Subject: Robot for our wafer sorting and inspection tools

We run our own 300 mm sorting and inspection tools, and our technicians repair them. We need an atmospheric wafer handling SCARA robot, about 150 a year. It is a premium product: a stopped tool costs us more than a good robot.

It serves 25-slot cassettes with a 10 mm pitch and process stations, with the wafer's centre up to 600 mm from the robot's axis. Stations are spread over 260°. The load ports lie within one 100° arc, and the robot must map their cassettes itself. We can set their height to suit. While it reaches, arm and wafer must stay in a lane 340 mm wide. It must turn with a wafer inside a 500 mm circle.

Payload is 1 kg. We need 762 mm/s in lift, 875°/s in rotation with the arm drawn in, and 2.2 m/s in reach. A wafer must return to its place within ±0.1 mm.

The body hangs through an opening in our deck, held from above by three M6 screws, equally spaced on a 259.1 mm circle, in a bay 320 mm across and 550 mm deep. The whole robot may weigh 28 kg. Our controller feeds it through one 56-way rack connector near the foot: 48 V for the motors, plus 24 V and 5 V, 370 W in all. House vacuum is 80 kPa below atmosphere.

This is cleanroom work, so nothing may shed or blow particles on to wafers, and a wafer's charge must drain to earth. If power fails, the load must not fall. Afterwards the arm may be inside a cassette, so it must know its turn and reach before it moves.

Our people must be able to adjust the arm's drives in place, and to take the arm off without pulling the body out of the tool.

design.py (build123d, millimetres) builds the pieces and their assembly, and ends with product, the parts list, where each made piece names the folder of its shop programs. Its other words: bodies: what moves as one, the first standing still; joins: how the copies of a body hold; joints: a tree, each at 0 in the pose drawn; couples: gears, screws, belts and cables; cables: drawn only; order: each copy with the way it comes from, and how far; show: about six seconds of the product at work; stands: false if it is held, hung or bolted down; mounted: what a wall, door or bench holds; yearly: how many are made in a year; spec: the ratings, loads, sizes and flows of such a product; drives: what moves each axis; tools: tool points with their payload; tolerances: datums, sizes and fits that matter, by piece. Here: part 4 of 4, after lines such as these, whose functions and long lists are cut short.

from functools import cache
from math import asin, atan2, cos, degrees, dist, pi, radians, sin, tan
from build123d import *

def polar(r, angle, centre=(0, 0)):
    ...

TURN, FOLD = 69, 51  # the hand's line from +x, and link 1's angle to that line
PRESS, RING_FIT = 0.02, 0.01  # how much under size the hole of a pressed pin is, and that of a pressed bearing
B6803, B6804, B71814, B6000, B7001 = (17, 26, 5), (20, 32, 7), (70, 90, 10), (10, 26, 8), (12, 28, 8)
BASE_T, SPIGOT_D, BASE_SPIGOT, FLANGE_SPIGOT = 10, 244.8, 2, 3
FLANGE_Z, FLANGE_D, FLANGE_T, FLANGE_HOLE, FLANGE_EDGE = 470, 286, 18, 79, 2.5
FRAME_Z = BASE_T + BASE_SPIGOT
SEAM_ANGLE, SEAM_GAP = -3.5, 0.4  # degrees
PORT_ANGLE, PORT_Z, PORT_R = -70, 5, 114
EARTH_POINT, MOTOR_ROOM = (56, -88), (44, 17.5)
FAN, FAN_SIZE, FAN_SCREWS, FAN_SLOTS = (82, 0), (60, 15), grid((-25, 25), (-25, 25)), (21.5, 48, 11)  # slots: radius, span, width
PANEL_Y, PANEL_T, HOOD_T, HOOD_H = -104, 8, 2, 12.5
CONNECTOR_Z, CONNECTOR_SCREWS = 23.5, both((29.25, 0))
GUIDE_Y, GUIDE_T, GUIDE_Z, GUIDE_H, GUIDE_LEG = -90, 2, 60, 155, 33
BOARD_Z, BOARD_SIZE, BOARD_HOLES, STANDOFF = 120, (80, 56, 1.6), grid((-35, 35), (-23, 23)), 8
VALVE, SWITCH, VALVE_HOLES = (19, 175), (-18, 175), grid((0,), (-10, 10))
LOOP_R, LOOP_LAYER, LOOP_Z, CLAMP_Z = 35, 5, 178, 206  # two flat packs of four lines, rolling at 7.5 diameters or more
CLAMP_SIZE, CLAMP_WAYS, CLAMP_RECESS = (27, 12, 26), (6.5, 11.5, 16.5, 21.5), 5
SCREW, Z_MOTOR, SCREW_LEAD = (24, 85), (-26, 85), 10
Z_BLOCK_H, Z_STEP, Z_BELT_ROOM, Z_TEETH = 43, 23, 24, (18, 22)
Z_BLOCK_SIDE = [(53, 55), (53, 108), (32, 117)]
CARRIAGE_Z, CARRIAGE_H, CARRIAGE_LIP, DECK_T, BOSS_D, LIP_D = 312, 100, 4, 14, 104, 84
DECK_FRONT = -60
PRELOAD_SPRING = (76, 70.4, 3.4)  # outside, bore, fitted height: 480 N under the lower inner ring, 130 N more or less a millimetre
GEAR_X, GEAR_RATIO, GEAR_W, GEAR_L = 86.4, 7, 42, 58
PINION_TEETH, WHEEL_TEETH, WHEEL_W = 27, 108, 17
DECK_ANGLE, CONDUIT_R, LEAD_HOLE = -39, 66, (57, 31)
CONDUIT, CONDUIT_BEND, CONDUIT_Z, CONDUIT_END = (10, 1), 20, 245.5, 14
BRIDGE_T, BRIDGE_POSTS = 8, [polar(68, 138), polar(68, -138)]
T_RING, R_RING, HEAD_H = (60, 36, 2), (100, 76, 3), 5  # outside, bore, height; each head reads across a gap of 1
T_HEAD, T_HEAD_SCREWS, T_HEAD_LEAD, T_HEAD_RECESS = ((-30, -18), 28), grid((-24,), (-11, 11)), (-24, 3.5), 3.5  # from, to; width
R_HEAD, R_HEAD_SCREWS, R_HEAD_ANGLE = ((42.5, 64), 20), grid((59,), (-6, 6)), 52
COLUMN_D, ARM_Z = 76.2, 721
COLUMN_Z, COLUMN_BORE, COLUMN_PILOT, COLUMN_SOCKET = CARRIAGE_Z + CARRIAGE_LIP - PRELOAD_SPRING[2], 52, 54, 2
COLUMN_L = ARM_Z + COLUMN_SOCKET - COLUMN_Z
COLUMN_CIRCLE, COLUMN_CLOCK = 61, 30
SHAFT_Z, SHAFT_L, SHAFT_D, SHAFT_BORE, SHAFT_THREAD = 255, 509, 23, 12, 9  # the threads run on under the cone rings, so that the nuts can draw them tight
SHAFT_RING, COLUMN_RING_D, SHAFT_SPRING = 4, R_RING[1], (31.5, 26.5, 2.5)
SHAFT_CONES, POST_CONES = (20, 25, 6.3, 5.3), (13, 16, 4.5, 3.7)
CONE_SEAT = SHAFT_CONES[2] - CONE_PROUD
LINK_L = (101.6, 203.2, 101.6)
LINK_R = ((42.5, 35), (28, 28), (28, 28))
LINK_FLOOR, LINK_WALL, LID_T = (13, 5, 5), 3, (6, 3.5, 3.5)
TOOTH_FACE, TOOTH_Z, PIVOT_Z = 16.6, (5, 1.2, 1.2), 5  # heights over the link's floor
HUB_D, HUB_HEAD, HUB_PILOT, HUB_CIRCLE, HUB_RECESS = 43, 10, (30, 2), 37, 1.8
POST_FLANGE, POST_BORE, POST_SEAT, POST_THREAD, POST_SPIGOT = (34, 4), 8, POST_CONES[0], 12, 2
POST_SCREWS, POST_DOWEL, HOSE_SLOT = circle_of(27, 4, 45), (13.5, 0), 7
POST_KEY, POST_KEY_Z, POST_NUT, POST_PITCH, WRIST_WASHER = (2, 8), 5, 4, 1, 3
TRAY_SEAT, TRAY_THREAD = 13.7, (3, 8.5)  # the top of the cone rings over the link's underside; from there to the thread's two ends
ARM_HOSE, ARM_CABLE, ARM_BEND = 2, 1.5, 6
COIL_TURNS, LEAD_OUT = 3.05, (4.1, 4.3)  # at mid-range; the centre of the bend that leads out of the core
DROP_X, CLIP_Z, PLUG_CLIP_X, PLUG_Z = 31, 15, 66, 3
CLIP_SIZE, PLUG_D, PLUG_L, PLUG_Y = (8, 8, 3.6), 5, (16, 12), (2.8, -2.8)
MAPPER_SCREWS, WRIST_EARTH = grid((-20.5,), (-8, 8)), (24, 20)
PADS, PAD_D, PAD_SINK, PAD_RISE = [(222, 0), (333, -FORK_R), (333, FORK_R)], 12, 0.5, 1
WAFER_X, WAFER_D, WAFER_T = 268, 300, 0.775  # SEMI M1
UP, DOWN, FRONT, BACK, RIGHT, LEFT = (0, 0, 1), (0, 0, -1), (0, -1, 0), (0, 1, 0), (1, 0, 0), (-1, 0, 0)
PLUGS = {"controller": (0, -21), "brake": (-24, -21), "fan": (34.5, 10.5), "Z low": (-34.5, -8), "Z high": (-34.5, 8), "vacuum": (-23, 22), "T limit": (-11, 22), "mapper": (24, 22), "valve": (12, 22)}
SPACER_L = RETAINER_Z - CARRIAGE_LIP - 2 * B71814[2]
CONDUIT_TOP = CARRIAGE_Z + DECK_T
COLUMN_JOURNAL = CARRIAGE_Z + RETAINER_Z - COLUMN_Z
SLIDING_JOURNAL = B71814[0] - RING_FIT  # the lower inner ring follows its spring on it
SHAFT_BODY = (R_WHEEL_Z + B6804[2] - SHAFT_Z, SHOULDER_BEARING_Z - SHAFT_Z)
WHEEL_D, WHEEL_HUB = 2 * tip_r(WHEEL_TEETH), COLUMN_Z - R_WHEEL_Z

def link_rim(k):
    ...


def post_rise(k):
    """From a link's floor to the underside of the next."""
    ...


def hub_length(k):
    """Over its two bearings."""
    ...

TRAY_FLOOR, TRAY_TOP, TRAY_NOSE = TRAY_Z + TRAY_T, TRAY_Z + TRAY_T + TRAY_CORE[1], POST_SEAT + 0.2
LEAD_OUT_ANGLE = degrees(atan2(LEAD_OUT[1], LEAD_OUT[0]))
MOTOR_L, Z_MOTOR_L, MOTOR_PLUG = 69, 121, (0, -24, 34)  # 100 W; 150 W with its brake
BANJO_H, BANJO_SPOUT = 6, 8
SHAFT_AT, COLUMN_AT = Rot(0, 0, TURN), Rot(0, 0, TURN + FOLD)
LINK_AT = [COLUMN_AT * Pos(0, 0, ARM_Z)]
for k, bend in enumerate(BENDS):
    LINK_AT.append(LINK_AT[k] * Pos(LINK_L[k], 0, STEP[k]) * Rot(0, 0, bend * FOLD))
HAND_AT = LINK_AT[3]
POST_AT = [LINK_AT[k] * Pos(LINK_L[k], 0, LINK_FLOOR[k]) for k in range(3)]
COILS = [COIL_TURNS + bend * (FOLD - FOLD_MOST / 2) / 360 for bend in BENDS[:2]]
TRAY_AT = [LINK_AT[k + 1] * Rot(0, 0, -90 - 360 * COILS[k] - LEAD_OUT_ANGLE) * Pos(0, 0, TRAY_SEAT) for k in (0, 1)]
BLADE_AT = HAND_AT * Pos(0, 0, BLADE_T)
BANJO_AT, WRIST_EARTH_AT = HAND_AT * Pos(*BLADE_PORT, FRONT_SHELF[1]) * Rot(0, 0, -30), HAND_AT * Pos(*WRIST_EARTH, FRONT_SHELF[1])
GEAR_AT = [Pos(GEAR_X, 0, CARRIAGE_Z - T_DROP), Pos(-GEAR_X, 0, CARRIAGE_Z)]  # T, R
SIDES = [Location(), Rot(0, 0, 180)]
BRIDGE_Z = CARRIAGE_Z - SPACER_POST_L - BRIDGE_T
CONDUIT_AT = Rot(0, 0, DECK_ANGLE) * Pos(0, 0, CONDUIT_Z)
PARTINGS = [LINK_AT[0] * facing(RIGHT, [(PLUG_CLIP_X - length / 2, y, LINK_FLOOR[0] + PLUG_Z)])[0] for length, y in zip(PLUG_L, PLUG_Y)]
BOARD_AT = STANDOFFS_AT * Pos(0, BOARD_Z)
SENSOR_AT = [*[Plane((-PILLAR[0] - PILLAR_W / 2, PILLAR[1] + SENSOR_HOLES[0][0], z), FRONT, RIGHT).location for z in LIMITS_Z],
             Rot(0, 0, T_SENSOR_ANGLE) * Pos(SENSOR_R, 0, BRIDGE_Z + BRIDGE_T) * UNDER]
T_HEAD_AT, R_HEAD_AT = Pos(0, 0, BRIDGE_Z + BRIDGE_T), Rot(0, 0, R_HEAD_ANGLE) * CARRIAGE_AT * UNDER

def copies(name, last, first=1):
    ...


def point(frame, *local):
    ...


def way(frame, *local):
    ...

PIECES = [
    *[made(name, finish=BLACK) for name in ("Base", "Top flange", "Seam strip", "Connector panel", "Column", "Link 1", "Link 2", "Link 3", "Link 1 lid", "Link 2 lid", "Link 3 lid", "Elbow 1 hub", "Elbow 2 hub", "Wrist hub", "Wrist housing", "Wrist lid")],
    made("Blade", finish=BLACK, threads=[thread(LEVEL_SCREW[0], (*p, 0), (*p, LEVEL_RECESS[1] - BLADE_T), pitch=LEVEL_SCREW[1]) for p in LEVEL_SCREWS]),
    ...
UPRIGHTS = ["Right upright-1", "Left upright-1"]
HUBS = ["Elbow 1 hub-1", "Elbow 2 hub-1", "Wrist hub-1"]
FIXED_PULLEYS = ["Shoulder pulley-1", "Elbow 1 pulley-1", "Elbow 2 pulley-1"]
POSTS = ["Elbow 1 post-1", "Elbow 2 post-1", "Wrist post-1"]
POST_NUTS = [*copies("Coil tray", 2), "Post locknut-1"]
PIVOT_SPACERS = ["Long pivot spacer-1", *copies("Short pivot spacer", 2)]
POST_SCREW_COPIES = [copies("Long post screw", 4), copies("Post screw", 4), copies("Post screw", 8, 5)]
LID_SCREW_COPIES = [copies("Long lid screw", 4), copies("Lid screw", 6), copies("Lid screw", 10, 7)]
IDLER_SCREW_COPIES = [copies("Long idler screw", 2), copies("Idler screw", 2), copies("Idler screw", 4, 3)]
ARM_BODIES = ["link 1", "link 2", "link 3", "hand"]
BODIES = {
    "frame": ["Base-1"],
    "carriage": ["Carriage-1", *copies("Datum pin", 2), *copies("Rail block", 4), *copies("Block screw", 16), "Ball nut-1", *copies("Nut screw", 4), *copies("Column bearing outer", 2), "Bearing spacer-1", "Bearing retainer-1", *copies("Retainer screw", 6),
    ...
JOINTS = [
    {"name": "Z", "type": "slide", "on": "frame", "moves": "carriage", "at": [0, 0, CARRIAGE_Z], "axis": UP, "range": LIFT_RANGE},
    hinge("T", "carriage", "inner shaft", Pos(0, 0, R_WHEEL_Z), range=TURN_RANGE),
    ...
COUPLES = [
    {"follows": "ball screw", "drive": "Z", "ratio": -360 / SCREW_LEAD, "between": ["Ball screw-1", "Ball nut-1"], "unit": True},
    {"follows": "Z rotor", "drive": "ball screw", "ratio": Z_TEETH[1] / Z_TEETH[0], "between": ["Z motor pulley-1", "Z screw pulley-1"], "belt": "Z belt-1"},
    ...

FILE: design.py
JOINS = [
    ["Seam strip-1", "Front cover-1", "glue"], ["Seam strip-2", "Rear cover-1", "glue"], ["Channel lid-1", "Blade-1", "glue"], ["Conduit-1", "Carriage-1", "glue"],
    *[[f"Elbow flange-{n}", FIXED_PULLEYS[n], "glue"] for n in (1, 2)], *[[pad, "Blade-1", "glue"] for pad in copies("Vacuum pad", 3)],
    *[[f"Hose clip-{n + 1}", f"{name}-1", "glue"] for n, name in enumerate(("Link 2", "Link 3", "Carriage", "Carriage", "Stop bridge"))],
    ["T encoder ring-1", "Shaft pulley-1", "glue"], ["R encoder ring-1", "Column pulley-1", "glue"],
    ["Plug clip-1", "Link 1-1", "glue"], ["Mapping cable plug-1", "Plug clip-1", "clamp"], ["Hose union-1", "Plug clip-1", "clamp"],
    *[["Wafer-1", pad, "rests"] for pad in copies("Vacuum pad", 3)],  # in use the vacuum holds it there
    *[[pin, "Base-1", "press"] for pin in copies("Frame dowel", 2) + copies("Drive dowel", 2)], *[[f"Frame dowel-{n}", UPRIGHTS[(n + 1) % 2], "press"] for n in (3, 4, 5, 6)],
    *[[pin, "Column-1", "press"] for pin in copies("Column dowel", 2)], *[[pin, "Carriage-1", "press"] for pin in copies("Datum pin", 2)], *[[pin, "Wrist housing-1", "press"] for pin in copies("Blade dowel", 2)],
    *[[f"Post dowel-{k + 1}", f"Link {k + 1}-1", "press"] for k in range(3)], *[[f"Hub dowel-{k + 1}", HUBS[k], "press"] for k in range(3)],
    ["T stop pin-1", "Shaft pulley-1", "press"], ["Stop pin-1", "Column pulley-1", "press"], ["Stop sleeve-1", "Stop pin-1", "press"], ["Stop pad-1", "Stop bridge-1", "press"],
    *[[insert, "Harness guide-1", "press"] for insert in copies("Board standoff", 8) + copies("Clinch nut", 6)],
    *[[f"Pivot bearing outer-{n + 1}", HUBS[n // 2], "press"] for n in range(6)],
    ["Shaft bearing outer-1", "Column pulley-1", "press"], ["Top bearing inner-1", "Ball screw-1", "press"],
    *[[f"Gearbox input-{n}", f"Arm rotor-{n}", "clamp"] for n in (1, 2)],
]


def put(names, side=UP, travel=40):
    return {"put": [names] if isinstance(names, str) else names, "from": list(side), "travel": travel}


def looped(belt):
    """An endless belt is slipped over its pulleys while they are slack; "wound" is"""
    return {"put": [belt], "in_place": "wound"}


def rings(name, n):
    return [f"{name} inner-{n}", f"{name} outer-{n}"]


def group(name, first, *steps):
    return {"group": name, "steps": [{"put": [first] if isinstance(first, str) else first}, *steps]}


def gearmotor(n, axis):
    return group(f"{axis} gearmotor", f"{axis} motor mount-1",
                 put([f"Gearbox-{n}", f"Gearbox output-{n}", f"Gearbox input-{n}"], UP, 60), put(copies("Gearbox screw", 4 * n, 4 * n - 3), DOWN),
                 put([f"Arm motor-{n}", f"Arm rotor-{n}"]), put(copies("Motor screw", 2 * n + 2, 2 * n + 1), UP, 80), put(f"Collar screw-{n}", FRONT),
                 put(f"Pinion-{n}", DOWN), put(f"Pulley set screw-{n + 2}", FRONT))


def link_steps(k):
    """With link k screwed to the body below and its fixed pulley on: post, hub, belt, idlers and lid; then the next link."""
    n = k + 1
    steps = [put(f"Post dowel-{n}", UP, 60), put(POSTS[k], UP, 60), put(POST_SCREW_COPIES[k], DOWN),
             group(f"hub {n}", HUBS[k], put(f"Hub dowel-{n}"), put(rings("Pivot bearing", 2 * n - 1), DOWN), put(PIVOT_SPACERS[k], UP, 50), put(rings("Pivot bearing", 2 * n))), put(f"@hub {n}", UP, 80)]
    if k:
        steps += [put(f"Hose clip-{k}"), looped(f"Link {n} belt-1"), put(f"Post clamping ring-{k}"), put(POST_NUTS[k - 1]), put(f"Coil rim-{k}")]
    else:
        steps += [group("plugs", "Plug clip-1", put(["Mapping cable plug-1", "Hose union-1"], way(LINK_AT[0], 1, 0, 0), 20)), put("@plugs", UP, 50),
                  looped("Link 1 belt-1"), put("Shaft clamping ring-2"), put("Shoulder flange-2"), put("Shaft locknut-2")]
    for idler in (2 * n - 1, 2 * n):
        steps += [put([f"Idler inner ring-{idler}", f"Idler roller-{idler}"], UP, 50), put(f"Idler stud-{idler}", UP, 50)]
    steps += [put(IDLER_SCREW_COPIES[k], DOWN), put(f"Link {n} lid-1"), put(LID_SCREW_COPIES[k], DOWN, 60),
              put(f"Link {n + 1}-1" if k < 2 else "Wrist housing-1"), put(copies("Hub screw", 4 * n, 4 * n - 3))]
    if k < 2:
        return [*steps, put(f"Post key-{n}", way(POST_AT[k], 1, 0, 0), 4), group(f"pulley {n}", FIXED_PULLEYS[n], put(f"Elbow flange-{n}", DOWN)), put(f"@pulley {n}")]
    return [*steps, put("Wrist spacer ring-1"), put(POST_NUTS[k])]


def cover_side(n):
    return way(SIDES[n], *polar(1, SEAM_ANGLE + 90), 0)


ORDER = [
    {"put": ["Base-1"]}, put(copies("Frame dowel", 2) + copies("Drive dowel", 2) + copies("Spacer post", 2) + ["Inlet barb-1", "Fan-1"]), put(copies("Bottom buffer", 2) + copies("Fan screw", 4)),
    *[step for n, name in enumerate(UPRIGHTS) for step in (group(f"upright {n + 1}", name, put(f"Frame dowel-{n + 5}", DOWN), put(f"Frame dowel-{n + 3}")), put(f"@upright {n + 1}"))],
    put([f"Base screw-{n}" for n in (1, 2, 4, 5)], DOWN),
    put(copies("Rail", 2), FRONT), put(copies("Rail screw", 20), FRONT), put(["Rail block-1", "Rail block-3"], UP, 160), put(["Rail block-2", "Rail block-4"], UP, 110),
    group("Z drive", "Z drive block-1",
          # The top bearing is pressed on first, with the bare screw standing on the anvil; the carriage's bore passes over it later.
          group("screw", ["Ball screw-1", "Ball nut-1"], put(rings("Top bearing", 1)),
                put("Bearing cap-1", DOWN, 50), put(rings("Screw bearing", 2), DOWN), put(rings("Screw bearing", 1), DOWN), put("Screw locknut-1", DOWN), put("Z key-2", LEFT, 5)),
          put("@screw", UP, 60), put(copies("Cap screw", 4)), put("Z screw pulley-1", DOWN), put("Pulley set screw-2", BACK),
          group("Z motor", "Z motor mount-1", put(["Z motor-1", "Z rotor-1"]), put(copies("Motor screw", 2), UP, 130), put("Z key-1", LEFT, 5)),
          put("@Z motor", UP, 60), put(copies("Z mount screw", 2), UP, 130), put("Z belt-1", DOWN), put("Z motor pulley-1", DOWN), put("Pulley set screw-1", BACK)),
    put("@Z drive"), put(copies("Drive screw", 4), DOWN),
    group("carriage", "Carriage-1", put(copies("Datum pin", 2), BACK),
          group("column", "Column-1", put("Column dowel-1", DOWN), put("Column dowel-2"), put(rings("Column bearing", 2), DOWN, 110), put("Bearing spacer-1", DOWN, 100), put(rings("Column bearing", 1), DOWN)),
          put("@column", UP, 120), put("Bearing retainer-1", UP, 330), put(copies("Retainer screw", 6)),
          group("column pulley", "Column pulley-1", put(rings("Shaft bearing", 1), DOWN), put(copies("Keeper washer", 3), DOWN), put(copies("Keeper screw", 3), DOWN),
                put("R encoder ring-1"), put("Stop pin-1", DOWN), put("Stop sleeve-1", DOWN)),
          put(["Column wave spring-1", "R encoder head-1"], DOWN), put(copies("R head screw", 2), DOWN), put("@column pulley", DOWN), put(copies("Column pulley screw", 6), DOWN),
          put("Inner shaft-1", UP, 480), put("Shaft spacer ring-1", DOWN), put("Shaft key-1", way(SHAFT_AT, 1, 0, 0), 5),
          group("shaft pulley", "Shaft pulley-1", put(["T encoder ring-1", "T flag-1"], DOWN), put(copies("Flag screw", 2), DOWN), put("T stop pin-1", DOWN)),
          put("@shaft pulley", DOWN), put("Shaft clamping ring-1", DOWN), put("Shaft locknut-1", DOWN), put("Conduit-1", DOWN, 90), put(copies("Spacer post", 4, 3), DOWN, 70),
          put("Z flag-1"), put(copies("Flag screw", 4, 3)), put("Cable clamp-2", FRONT), put(copies("Clamp screw", 4, 3), FRONT)),
    # The carriage is tightened to the blocks as they sit on their rails, and then to the ball nut; the gearmotors come after.
    put("@carriage", UP, 240), put(copies("Block screw", 16), FRONT), put(copies("Nut screw", 4), DOWN), put(copies("Hose clip", 4, 3)),
    gearmotor(1, "T"), put("@T gearmotor", RIGHT, 60), put(copies("T mount screw", 4), DOWN), gearmotor(2, "R"), put("@R gearmotor", LEFT, 60), put(copies("R mount screw", 4), DOWN),
    looped("Drive belt-2"), looped("Drive belt-1"),
    group("bridge", "Stop bridge-1", put(["Limit sensor-3", "T encoder head-1", "Stop pad-1"]), put(copies("Sensor screw", 6, 5)), put([*copies("T head screw", 2), "Hose clip-5"], DOWN)),
    put("@bridge", DOWN), put(copies("Bridge screw", 2), DOWN),
    put(copies("Pillar", 2), FRONT, 60), put(["Base screw-3", "Base screw-6"], DOWN), put(copies("Limit sensor", 2), FRONT), put(copies("Sensor screw", 4), LEFT), put("Earth terminal-1"), put("Earth screw-1"),
    group("harness guide", "Harness guide-1", put(copies("Board standoff", 8), BACK), put(copies("Clinch nut", 2), FRONT), put(copies("Clinch nut", 4, 3), LEFT), put(copies("Clinch nut", 6, 5), RIGHT),
          put("Cable clamp-1", BACK), put(copies("Clamp screw", 2), BACK),
          put(["Distribution board-1", "Vacuum valve-1", "Vacuum sensor-1"], FRONT), put(copies("Board screw", 4) + copies("Valve screw", 4), FRONT)),
    put("@harness guide", FRONT), put(copies("Guide screw", 2), RIGHT), put(copies("Guide screw", 4, 3), LEFT),
    put("Connector panel-1", FRONT), put(copies("Foot screw", 2), DOWN), put(["Connector-1", "Blanking plate-1"], FRONT), put(copies("Connector screw", 2) + copies("Blanking screw", 4), FRONT),
    group("flange", "Top flange-1", put(copies("Top buffer", 2), DOWN), put(copies("Buffer screw", 2)), put("Name plate-1"), put(copies("Name plate screw", 2))),
    put("@flange", UP, 330), put(copies("Upright screw", 2) + copies("Pillar screw", 2)),
    put("Link 1-1", UP, 50), put(copies("Shoulder screw", 6), UP, 60), put("Wave washer-1", UP, 60), put(rings("Shaft bearing", 2), UP, 60), put("Shaft spacer ring-2", UP, 50),
    put("Shoulder flange-1", UP, 50), put("Shaft key-2", way(SHAFT_AT, 1, 0, 0), 5), put("Shoulder pulley-1", UP, 50),
    *link_steps(0), *link_steps(1), *link_steps(2),
    put(["Wrist barb-1", "Wrist barb stud-1"]), put("Wrist earth terminal-1"), put("Wrist earth screw-1"),
    put("Mapping sensor-1", way(HAND_AT, 1, 0, 0), 8), put(copies("Mapping sensor screw", 2)), put("Wrist lid-1"), put(copies("Wrist lid screw", 2)),
    group("blade", "Blade-1", put("Channel lid-1", DOWN), put(copies("Vacuum pad", 3)), put(copies("Levelling screw", 2), DOWN)),
    put(copies("Blade dowel", 2), DOWN, 20), put("Port O-ring-1", DOWN, 8), put("@blade", DOWN, 20), put(copies("Blade washer", 2), DOWN, 20), put(copies("Blade screw", 3), DOWN, 20),
    group("front cover", "Front cover-1", put("Seam strip-1", LEFT)), put("@front cover", cover_side(1), 140), put("Foot screw-3", DOWN),
    group("rear cover", "Rear cover-1", put("Seam strip-2", RIGHT)), put("@rear cover", cover_side(0), 140), put("Foot screw-4", DOWN),
    put(copies("Cover screw", 4), RIGHT), put(copies("Cover screw", 8, 5), LEFT), put("Wafer-1"),
]


def run(body, bend, corners, frame=Location()):
    """A cable's points along straight runs, with each corner rounded to the bend radius."""
    corners = [Vector(c) for c in corners]
    ways = [(b - a).normalized() for a, b in zip(corners, corners[1:])]
    stations = [(corners[0], ways[0])]
    for corner, before, after in zip(corners[1:], ways, ways[1:]):
        back = bend * (after - before).length / (after + before).length
        stations += [(corner - before * back, before), (corner + after * back, after)]
    return [[body, point(frame, *p), way(frame, *d)] for p, d in [*stations, (corners[-1], ways[-1])]]


def plug(name, out=0):
    """A plug on the board, or a point that far in front of it."""
    return tuple(point(BOARD_AT, *PLUGS[name], BOARD_SIZE[2] + out))


def wound(body, frame, centre, radii, start, turns, heights, step=60):
    """A cable's points along a spiral or helix, anticlockwise from the angle "start"."""
    count = round(360 * turns / step)
    out, up = ((b - a) / (2 * pi * turns) for a, b in (radii, heights))
    points = []
    for k in range(count + 1):
        angle, swept = start + 360 * turns * k / count, 2 * pi * turns * k / count
        r = radii[0] + out * swept
        ahead = Vector(*polar(r, angle + 90, polar(out, angle)), up).normalized()
        points.append([body, point(frame, *polar(r, angle, centre), heights[0] + up * swept), way(frame, *ahead)])
    return points


def looping(bend, n, outer, fixed, over, moving, up_to, aside=0):
    """From the fixed run over the guide's top, round the rolling loop in way n of the outer or inner pack, and up into the run on the carriage."""
    x, y = LOOP_R + (outer - 0.5) * LOOP_LAYER, lane_y(n) + aside
    return [*run("frame", bend, [*fixed, (-x, y, over), (-x, y, LOOP_Z)]), ["frame", [0, y, LOOP_Z - x], RIGHT], *run("carriage", bend, [(x, y, CARRIAGE_Z - 20), (x, y, up_to), *moving])]


def lane_y(n):
    return DECK_FRONT - CLAMP_WAYS[n]


def to_motor(axis, outer, start, across, up_to):
    """A motor's cable, in the outer pack, or its encoder's: up beside the guide, round the loop, and over the deck into the plug."""
    n, bend, spread = axis + 2, 15 if outer else 12, 0 if outer else LOOP_LAYER
    riser, top = (-LOOP_R - LOOP_LAYER / 2 - 30 - spread, lane_y(n)), CLAMP_Z + 22 + spread
    end = point(GEAR_AT[axis] * Pos(4 if outer else -4, 0, GEAR_L), *MOTOR_PLUG)
    return looping(bend, n, outer, [*start, (*riser, 150), (*riser, top)], top, [*across, (*end[:2], across[-1][2] + 8), end], up_to)


def to_lift(bend, start, lift):
    """Along the floor, up between buffer and upright, and round the Z motor into its plug."""
    floor = [(x, y, FRAME_Z + 3.5 + lift) for x, y in ((-100, -45), (-106, 15), (-95, 61))]
    return run("frame", bend, [*start, *floor, (-50.5, 61, 52 + 1.4 * lift), (-50.5, 84, 80.5 + lift), (-50.5, 110, 80.5 + lift), (-32.5, 110, 80.5 + lift)])


CONDUIT_WAYS = [(-1, 2), (-1, -1.9), (2, -1.3), (2, 1.3)]  # mapping cable, hose, T's limit lead and its read head's: outward and sideways from the tube's axis


def over_conduit(n, z):
    out, side = CONDUIT_WAYS[n]
    return [point(CONDUIT_AT, CONDUIT_R + out, side, height - CONDUIT_Z) for height in (z, CONDUIT_TOP - 2)]


def in_conduit(n):
    out, side = CONDUIT_WAYS[n]
    return run("carriage", CONDUIT_BEND + out, [(CONDUIT_R + out, side, 2 * CONDUIT_BEND), (CONDUIT_R + out, side, -out), (CONDUIT_END, side, -out)], CONDUIT_AT)


def to_parting(n):
    """Out of the conduit, and up the inner shaft as a slack helix that takes T's and R's turning; then down into the plug or the union."""
    (out, side), bend, high, y = CONDUIT_WAYS[n], 9, link_rim(0) - 2.5, PLUG_Y[n]
    helix = wound("link 1", Location(), (0, 0), (3.5, 3.5), DECK_ANGLE + 135 + 180 * n, 7 + (TURN + FOLD - DECK_ANGLE - 90) / 360, (SHAFT_Z + 25, ARM_Z + 10), 90)
    return [*run("carriage", bend, [(CONDUIT_END - 2, side, -out), (0, side, -out), (0, side, 15)], CONDUIT_AT)[1:], *helix,
            *run("link 1", bend, [(-2, y, high - 12), (-2, y, high), (46, y, high), (46, y, LINK_FLOOR[0] + PLUG_Z), (PLUG_CLIP_X - 3, y, LINK_FLOOR[0] + PLUG_Z)], LINK_AT[0])]


def through_arm(n):
    """From the plug (0) or the union (1), into each post, round the elbows' coils as the two edges of one ribbon, and round the helix in the wrist."""
    gap = (ARM_HOSE + ARM_CABLE) / 2
    bend, side, height, (x, y) = 3 * ARM_CABLE + n * gap, (0.5 - n) * gap, 0.8 + n * gap, (LEAD_OUT[0], LEAD_OUT[1] - ARM_BEND)
    lead_out = [(x - bend, y, height - bend - 1), (x - bend, y, height), (x + 1, y, height)]
    points = [["link 1", point(PARTINGS[n], 0, 0, PLUG_L[n] - 3), way(LINK_AT[0], 1, 0, 0)]]
    for k in range(3):
        low, wall, top = LINK_FLOOR[k] - 1.1, LINK_R[k][0] - LINK_WALL - 1.1, TRAY_SEAT + TRAY_FLOOR + height
        if k:
            tray = TRAY_AT[k - 1] * Pos(0, 0, TRAY_FLOOR)
            points += run(ARM_BODIES[k], bend, lead_out, tray)[1:2]
            points += wound(ARM_BODIES[k], tray, LEAD_OUT, (ARM_BEND, ARM_BEND), -90, (LEAD_OUT_ANGLE + 90) / 360, (height, height), 45)[:-1]
            points += wound(ARM_BODIES[k], tray, (0, 0), (Vector(LEAD_OUT).length + ARM_BEND, wall), LEAD_OUT_ANGLE, COILS[k - 1], (height, height))[:-1]
        start = [(0, -wall, top), (DROP_X - side, -wall, top), (DROP_X - side, -wall, low), (DROP_X - side, side, low)] if k else [(LINK_L[k] - 10, side, low)]
        points += run(ARM_BODIES[k], bend, [*start, (LINK_L[k], side, low), (LINK_L[k], side, low + 12)], LINK_AT[k])
    wrist, turns = HAND_AT * Pos(0, 0, WRIST_WASHER + POST_NUT + 3.7), 1.5 + n / 2
    return points + run("hand", bend, lead_out, wrist)[1:2] + wound("hand", wrist, (x, y + 8), (8, 8), -90, turns, (height, height + 3.8 * turns))


def cable(d, finish, through):
    return {"d": d, "finish": finish, "through": through}


def from_board(name, over, out=17):
    x, y, _ = plug(name, out)
    return [plug(name), plug(name, out), (x, y, over)]


def to_read_head(aside, moving, up_to):
    """From the connector, up behind the board, and round the loop; the two leads share one way of the inner pack."""
    x = 4 + 1.6 * aside
    return looping(6, 0, False, [(x, REAR_Y, CONNECTOR_Z + 7.5), (x, REAR_Y, 238)], 238, moving, up_to, aside)


def to_fan(side):
    """One of the fan's two wires, from its pin of the plug."""
    (x, y, z), out, end = plug("fan"), plug("fan", 10 + side)[1], FAN[0] + 5 * side
    return run("frame", 4, [(x, y, z + side), (x, out, z + side), (x, out, 78), (40 + side, -95 - side, 56), (74 + side, -78 - side, 30), (end, -45, 20), (end, FAN[1] - FAN_SIZE[0] / 2, 20)])


def from_connector(x, z, to):
    """Out of the connector's top, and to the left."""
    return [(x, REAR_Y, CONNECTOR_Z + 7.5), (x, REAR_Y, z), (to, REAR_Y, z)]


# Supplies, all from the controller through the 56-way connector (8.5 A a contact; 18 for the motors, 20 for the encoders, 15 for the board, 3 for earth and screens):
#   48 V, on two contacts a phase, each motor by a cable of its own (three phases and earth) from its drive in the controller:
#     Z motor 6 A, 18 A peak, 2.2 A holding, on 4 x 0.75 mm2; T and R motors 3 A, 9 A peak, on 4 x 0.5 mm2; the drives limit a peak to 3 s
#   5 V, 0.7 A: the three motors' serial encoders and the read heads of T and R, each by its own screened cable of two pairs, to its drive
#   24 V, 0.25 A, through a contact of the stop contactor, fused on the distribution board: the brake (Q1, brake cable); the controller reads its state back
#   24 V, 0.25 A, fused on the board: valve 0.04 A (Q2, valve lead), fan 0.09 A (its two wires), and 0.09 A for the Z limits,
#     the T limit, and the vacuum and mapping sensors (each on its own lead; their outputs return to the controller's inputs by the board's cable)
#   5 V, 0.01 A, from the board's regulator: the calibration memory
#   Earth: by its own lead to the base. The wafer's charge goes by pads, blade, wrist, its ring terminal and the fourth core of the mapping
#     sensor's cable to the board's plated fixing hole, and on through guide and pillars, whose screw seats are bare.
# The stop button drops the contactor: that cuts the drives, shorts the motors' phases so that they brake, and takes the brake's supply away. The valve stays on.
# A limit switch makes the drives brake at their peak torque, and then drops the contactor.
SERVO_CABLE, ENCODER_CABLE, LEAD, HOSE, EARTH = "orange rubber", "green rubber", "grey rubber", "#7fb7e0 plastic", "#9bb52e rubber"
AIR_Y, REAR_Y = GUIDE_Y + GUIDE_T - STANDOFF - 7, PANEL_Y + 11.2
ON_DECK = CARRIAGE_Z + DECK_T + 1.2
CABLES = [
    cable(6, SERVO_CABLE, to_lift(18, [(-24, REAR_Y, 19), (-66, REAR_Y, 15.5)], 0)),
    cable(4, ENCODER_CABLE, to_lift(12, [(-24, REAR_Y, 25), (-64, REAR_Y, 22)], 5.5)),
    cable(3, LEAD, to_lift(9, [*from_board("brake", 80, 15), (-62, -99, 66), (-85, -80, 42)], 9.5)),
    cable(5, SERVO_CABLE, to_motor(0, True, [*from_connector(-4.5, 61.5, -58), (-69, -70, 87)], [(39, -48, 352), (62, -38, 354)], 350)),
    cable(4, ENCODER_CABLE, to_motor(0, False, [*from_connector(-15, 51, -68), (-71, -80, 77)], [(33, -46, 358), (58, -35, 360)], 356)),
    cable(5, SERVO_CABLE, to_motor(1, True, [*from_connector(-10, 56, -68), (-62, -80, 112)], [(14, -80, 348), (0, -57, 352), (-24, -53, 358), (-46, -42, 368)], 346)),
    cable(4, ENCODER_CABLE, to_motor(1, False, [*from_connector(-19.5, 46.5, -81), (-66, -86, 102)], [(14, -80, 342.5), (0, -57, 346.5), (-24, -53, 352.5), (-46, -42, 362)], 340.5)),
    cable(2.5, EARTH, run("frame", 7.5, [(24, REAR_Y, 19), (31, REAR_Y, 19), (38, EARTH_POINT[1], FRAME_Z + 1.8), (EARTH_POINT[0] - 12, EARTH_POINT[1], FRAME_Z + 1.8)])),
    cable(5, LEAD, run("frame", 15, [(20, REAR_Y, 31), (20, REAR_Y, 73), (19, -113, 81), plug("controller", 15), plug("controller")])),
    cable(1.2, "red rubber", to_fan(-1)), cable(1.2, "black rubber", to_fan(1)),
    *[cable(2, LEAD, run("frame", 6, [plug(name), plug(name, 13), (-50, -105, plug(name)[2]), (-76, -90, plug(name)[2]), point(at, 30, 0, -14), point(at, 17, 0, -14)])) for name, at in zip(("Z low", "Z high"), SENSOR_AT)],
    *[cable(2, LEAD, run("frame", 6, from_board(name, VALVE[1] - 13.5, 8))) for name in ("valve", "vacuum")],
    cable(2, LEAD, looping(6, 1, False, from_board("T limit", 238), 238, [(35.5, -52, 348), *over_conduit(2, 348)], 348) + in_conduit(2)
          + run("carriage", 6, [point(CONDUIT_AT, 4, -1.3, -2), point(CONDUIT_AT, -3, -1.3, -2), (-34, 0, BRIDGE_Z - 1.2), point(SENSOR_AT[2], 26, 0, BRIDGE_T + 1.2), point(SENSOR_AT[2], 26, 0, -8), point(SENSOR_AT[2], 17, 0, -8)])),
    cable(2, ENCODER_CABLE, to_read_head(-1.2, [(33, -49, 344), *over_conduit(3, 344)], 344) + in_conduit(3)
          + run("carriage", 6, [point(CONDUIT_AT, 4, 1.3, -2), point(CONDUIT_AT, -4, 1.3, -2), (*T_HEAD_LEAD, CONDUIT_Z - 2), (*T_HEAD_LEAD, BRIDGE_Z + BRIDGE_T)])),
    cable(2, ENCODER_CABLE, to_read_head(1.2, [(32.5, -48, ON_DECK + 2), (44, -35.5, ON_DECK), (LEAD_HOLE[0], -21, ON_DECK), (*LEAD_HOLE, ON_DECK), (*LEAD_HOLE, CARRIAGE_Z - 3), point(R_HEAD_AT, 61, R_HEAD[1] / 2, 3)], 333)),
    cable(2.5, LEAD, looping(7.5, 1, True, from_board("mapper", 244), 244, [(39, -51, 340.5), *over_conduit(0, 340.5)], 340.5) + in_conduit(0) + to_parting(0)),
    cable(ARM_CABLE, LEAD, through_arm(0) + [["hand", point(HAND_AT, -11.5, 10, 18), way(HAND_AT, -1, 0, 0)]]),
    cable(1, EARTH, run("hand", 3, [(-11.5, 11, 14), (-8, 11, 14), (0, WRIST_EARTH[1], 14.9), (WRIST_EARTH[0] - 11, WRIST_EARTH[1], 14.9)], HAND_AT)),
    cable(3, HOSE, run("frame", 9, [(*polar(PORT_R, PORT_ANGLE), FRAME_Z + 8), (*polar(PORT_R, PORT_ANGLE), 55), (48, AIR_Y, 90), (48, AIR_Y, VALVE[1]), (VALVE[0] + 17, AIR_Y, VALVE[1])])),
    cable(3, HOSE, run("frame", 9, [(VALVE[0] - 17, AIR_Y, VALVE[1]), (SWITCH[0] + 12, AIR_Y, SWITCH[1])])),
    cable(3, HOSE, looping(9, 0, True, [(SWITCH[0] - 12, AIR_Y, SWITCH[1]), (-41, AIR_Y, SWITCH[1]), (-41, AIR_Y, 250)], 250, [(37.5, -51, 336), *over_conduit(1, 336)], 336) + in_conduit(1) + to_parting(1)),
    cable(ARM_HOSE, HOSE, through_arm(1) + [["hand", point(BANJO_AT, -BANJO_SPOUT, 0, BANJO_H / 2), way(BANJO_AT, 1, 0, 0)]]),
]


def fit(d, z, size, centre=(0, 0)):
    """A seat round an upright axis."""
    return {"at": [centre[0], centre[1] + d / 2, z], "size": size, "ra": 0.8}


def level(d, z, within):
    """A face round the piece's axis, so near to its height over the first datum."""
    return {"at": [0, d / 2, z], "place": within}


def held(face, *features):
    """The piece bears at the point "face"; the first feature is its second datum."""
    return {"general": "ISO 2768-mK", "datums": [face, features[0]["at"]], "features": list(features)}

# The lengths hold the room of the shaft's wave spring within 0.5, and that of the column's within 0.4.
TOLERANCES = {
    "Carriage": held([0, LIP_D / 2 + 1, CARRIAGE_LIP], fit(B71814[1], CARRIAGE_H / 2, "H6"), level(BOSS_D - 4, CARRIAGE_H, 0.05)),
    "Bearing spacer": {"general": "ISO 2768-mK", "datums": [[0, LIP_D / 2 + 1.5, 0]], "features": [level(LIP_D + 3, SPACER_L, 0.05)]},
    "Column": held([0, COLUMN_CIRCLE / 2, 0], fit(B71814[0], COLUMN_JOURNAL - B71814[2] / 2, "js6"), fit(SLIDING_JOURNAL, PRELOAD_SPRING[2] + B71814[2] / 2, "h6"),
                   level(B71814[0] + 3, COLUMN_JOURNAL, 0.05), level(COLUMN_CIRCLE, COLUMN_L, 0.1)),
    "Column pulley": held([0, COLUMN_CIRCLE / 2, WHEEL_HUB], fit(COLUMN_PILOT - 0.02, WHEEL_HUB + 1.5, "h7"), fit(B6804[1] - RING_FIT, B6804[2] / 2, "H6"), level(B6804[1] - 2, B6804[2], 0.05)),
    "Inner shaft": held([0, B6804[0] / 2 + 0.75, SHAFT_BODY[0]], fit(B6804[0], SHAFT_BODY[0] - B6804[2] / 2, "h6"), fit(B6804[0], SHAFT_BODY[1] + B6804[2] / 2, "h6"), level(B6804[0] + 1.5, SHAFT_BODY[1], 0.1)),
    "Link 1": held([0, COLUMN_CIRCLE / 2, COLUMN_SOCKET], fit(COLUMN_D, COLUMN_SOCKET / 2, "H7"), fit(B6804[1], LINK_FLOOR[0] - B6804[2] / 2, "H6"), level(B6804[1] - 3, LINK_FLOOR[0] - B6804[2] - SHAFT_SPRING[2], 0.05)),
    "Shaft pulley": held([0, SHAFT_D / 2, WHEEL_W], fit(B6804[0], WHEEL_W / 2, "H7"), fit(SHAFT_CONES[1], 1, "H7"), level(T_RING[0] - 6, 0, 0.05)),
    "Shoulder pulley": held([0, SHAFT_D / 2, 0], fit(B6804[0], TOOTH_FACE / 3, "H7"), fit(SHAFT_CONES[1], TOOTH_FACE - CONE_SEAT / 2, "H7")),
    **{name: held([0, B6803[0] / 2, 0], fit(POST_SEAT, POST_KEY_Z, "H7"), fit(POST_CONES[1], TRAY_SEAT - POST_CONES[2] / 2, "H7")) for name in ("Elbow 1 pulley", "Elbow 2 pulley")},
    "Z drive block": held([0, Z_BLOCK_SIDE[2][1] - 3, 0], fit(B7001[1], Z_BLOCK_H - B7001[2], "H6", SCREW)),
    "Top flange": held([0, FLANGE_HOLE, -FLANGE_SPIGOT], fit(B6000[1], B6000[2] / 2 - FLANGE_SPIGOT, "H7", SCREW)),
    **{name: held([0, HUB_CIRCLE / 2, 0], *[fit(B6803[1] - RING_FIT, z, "H6") for z in (-B6803[2] / 2, B6803[2] / 2 - hub_length(k))]) for k, name in enumerate(("Elbow 1 hub", "Elbow 2 hub", "Wrist hub"))},
    **{name: held([0, POST_DOWEL[0], 0], fit(B6803[0], PIVOT_Z + B6803[2] / 2, "h6"), *[fit(POST_SEAT, post_rise(k) + POST_KEY_Z, "h6")] * (k < 2))
       for k, name in enumerate(("Elbow 1 post", "Elbow 2 post", "Wrist post"))},
}

product = {
    "name": "Three-link wafer handling SCARA robot",
    "yearly": 150,
    "pieces": {name: piece for entry in PIECES for name, piece in entry.items()},
    "bodies": BODIES,
    "joins": JOINS,
    "joints": JOINTS,
    "couples": COUPLES,
    "drives": [
        {"joint": "Z", "by": ["Z motor-1", "Z rotor-1"], "rated": 330, "peak": 980, "speed": 762, "brake": True},
        {"joint": "T", "by": ["Arm motor-1", "Arm rotor-1"], "rated": 8, "peak": 23, "speed": 875},
        {"joint": "R", "by": ["Arm motor-2", "Arm rotor-2"], "rated": 8, "peak": 23, "speed": 313, "with": "T"},
    ],
    "tools": [{"on": "Wafer-1", "at": point(BLADE_AT, WAFER_X, 0, PAD_RISE), "payload_kg": 1}],
    "tolerances": TOLERANCES,
    "cables": CABLES,
    "order": ORDER,
    "show": [
        {"move": {"Z": 8}, "seconds": 0.4}, {"move": {"R": 62}, "seconds": 1}, {"move": {"T": -110, "Z": -190}, "seconds": 1.4}, {"move": {"R": -25}, "seconds": 1.1},
        {"move": {"Z": -198}, "seconds": 0.4}, {"move": {"R": 62}, "seconds": 1}, {"move": {"T": 0, "Z": 0}, "seconds": 1.3}, {"move": {"R": 0}, "seconds": 0.8},
    ],
    "stands": False,
    "mounted": ["Top flange-1"],
    "spec": {"grams": 24500, "volts": 48, "watts": 370,
             # Vacuum, from the pads to the wrist's barb; the hoses take it on through sensor and valve to the port in the base
             "flows": [{"of": "air", "bar": 0.8, "in": point(BLADE_AT, *PADS[0], 0), "out": point(BANJO_AT, 1 - BANJO_SPOUT, 0, BANJO_H / 2), "bore": 1.2}]},
}
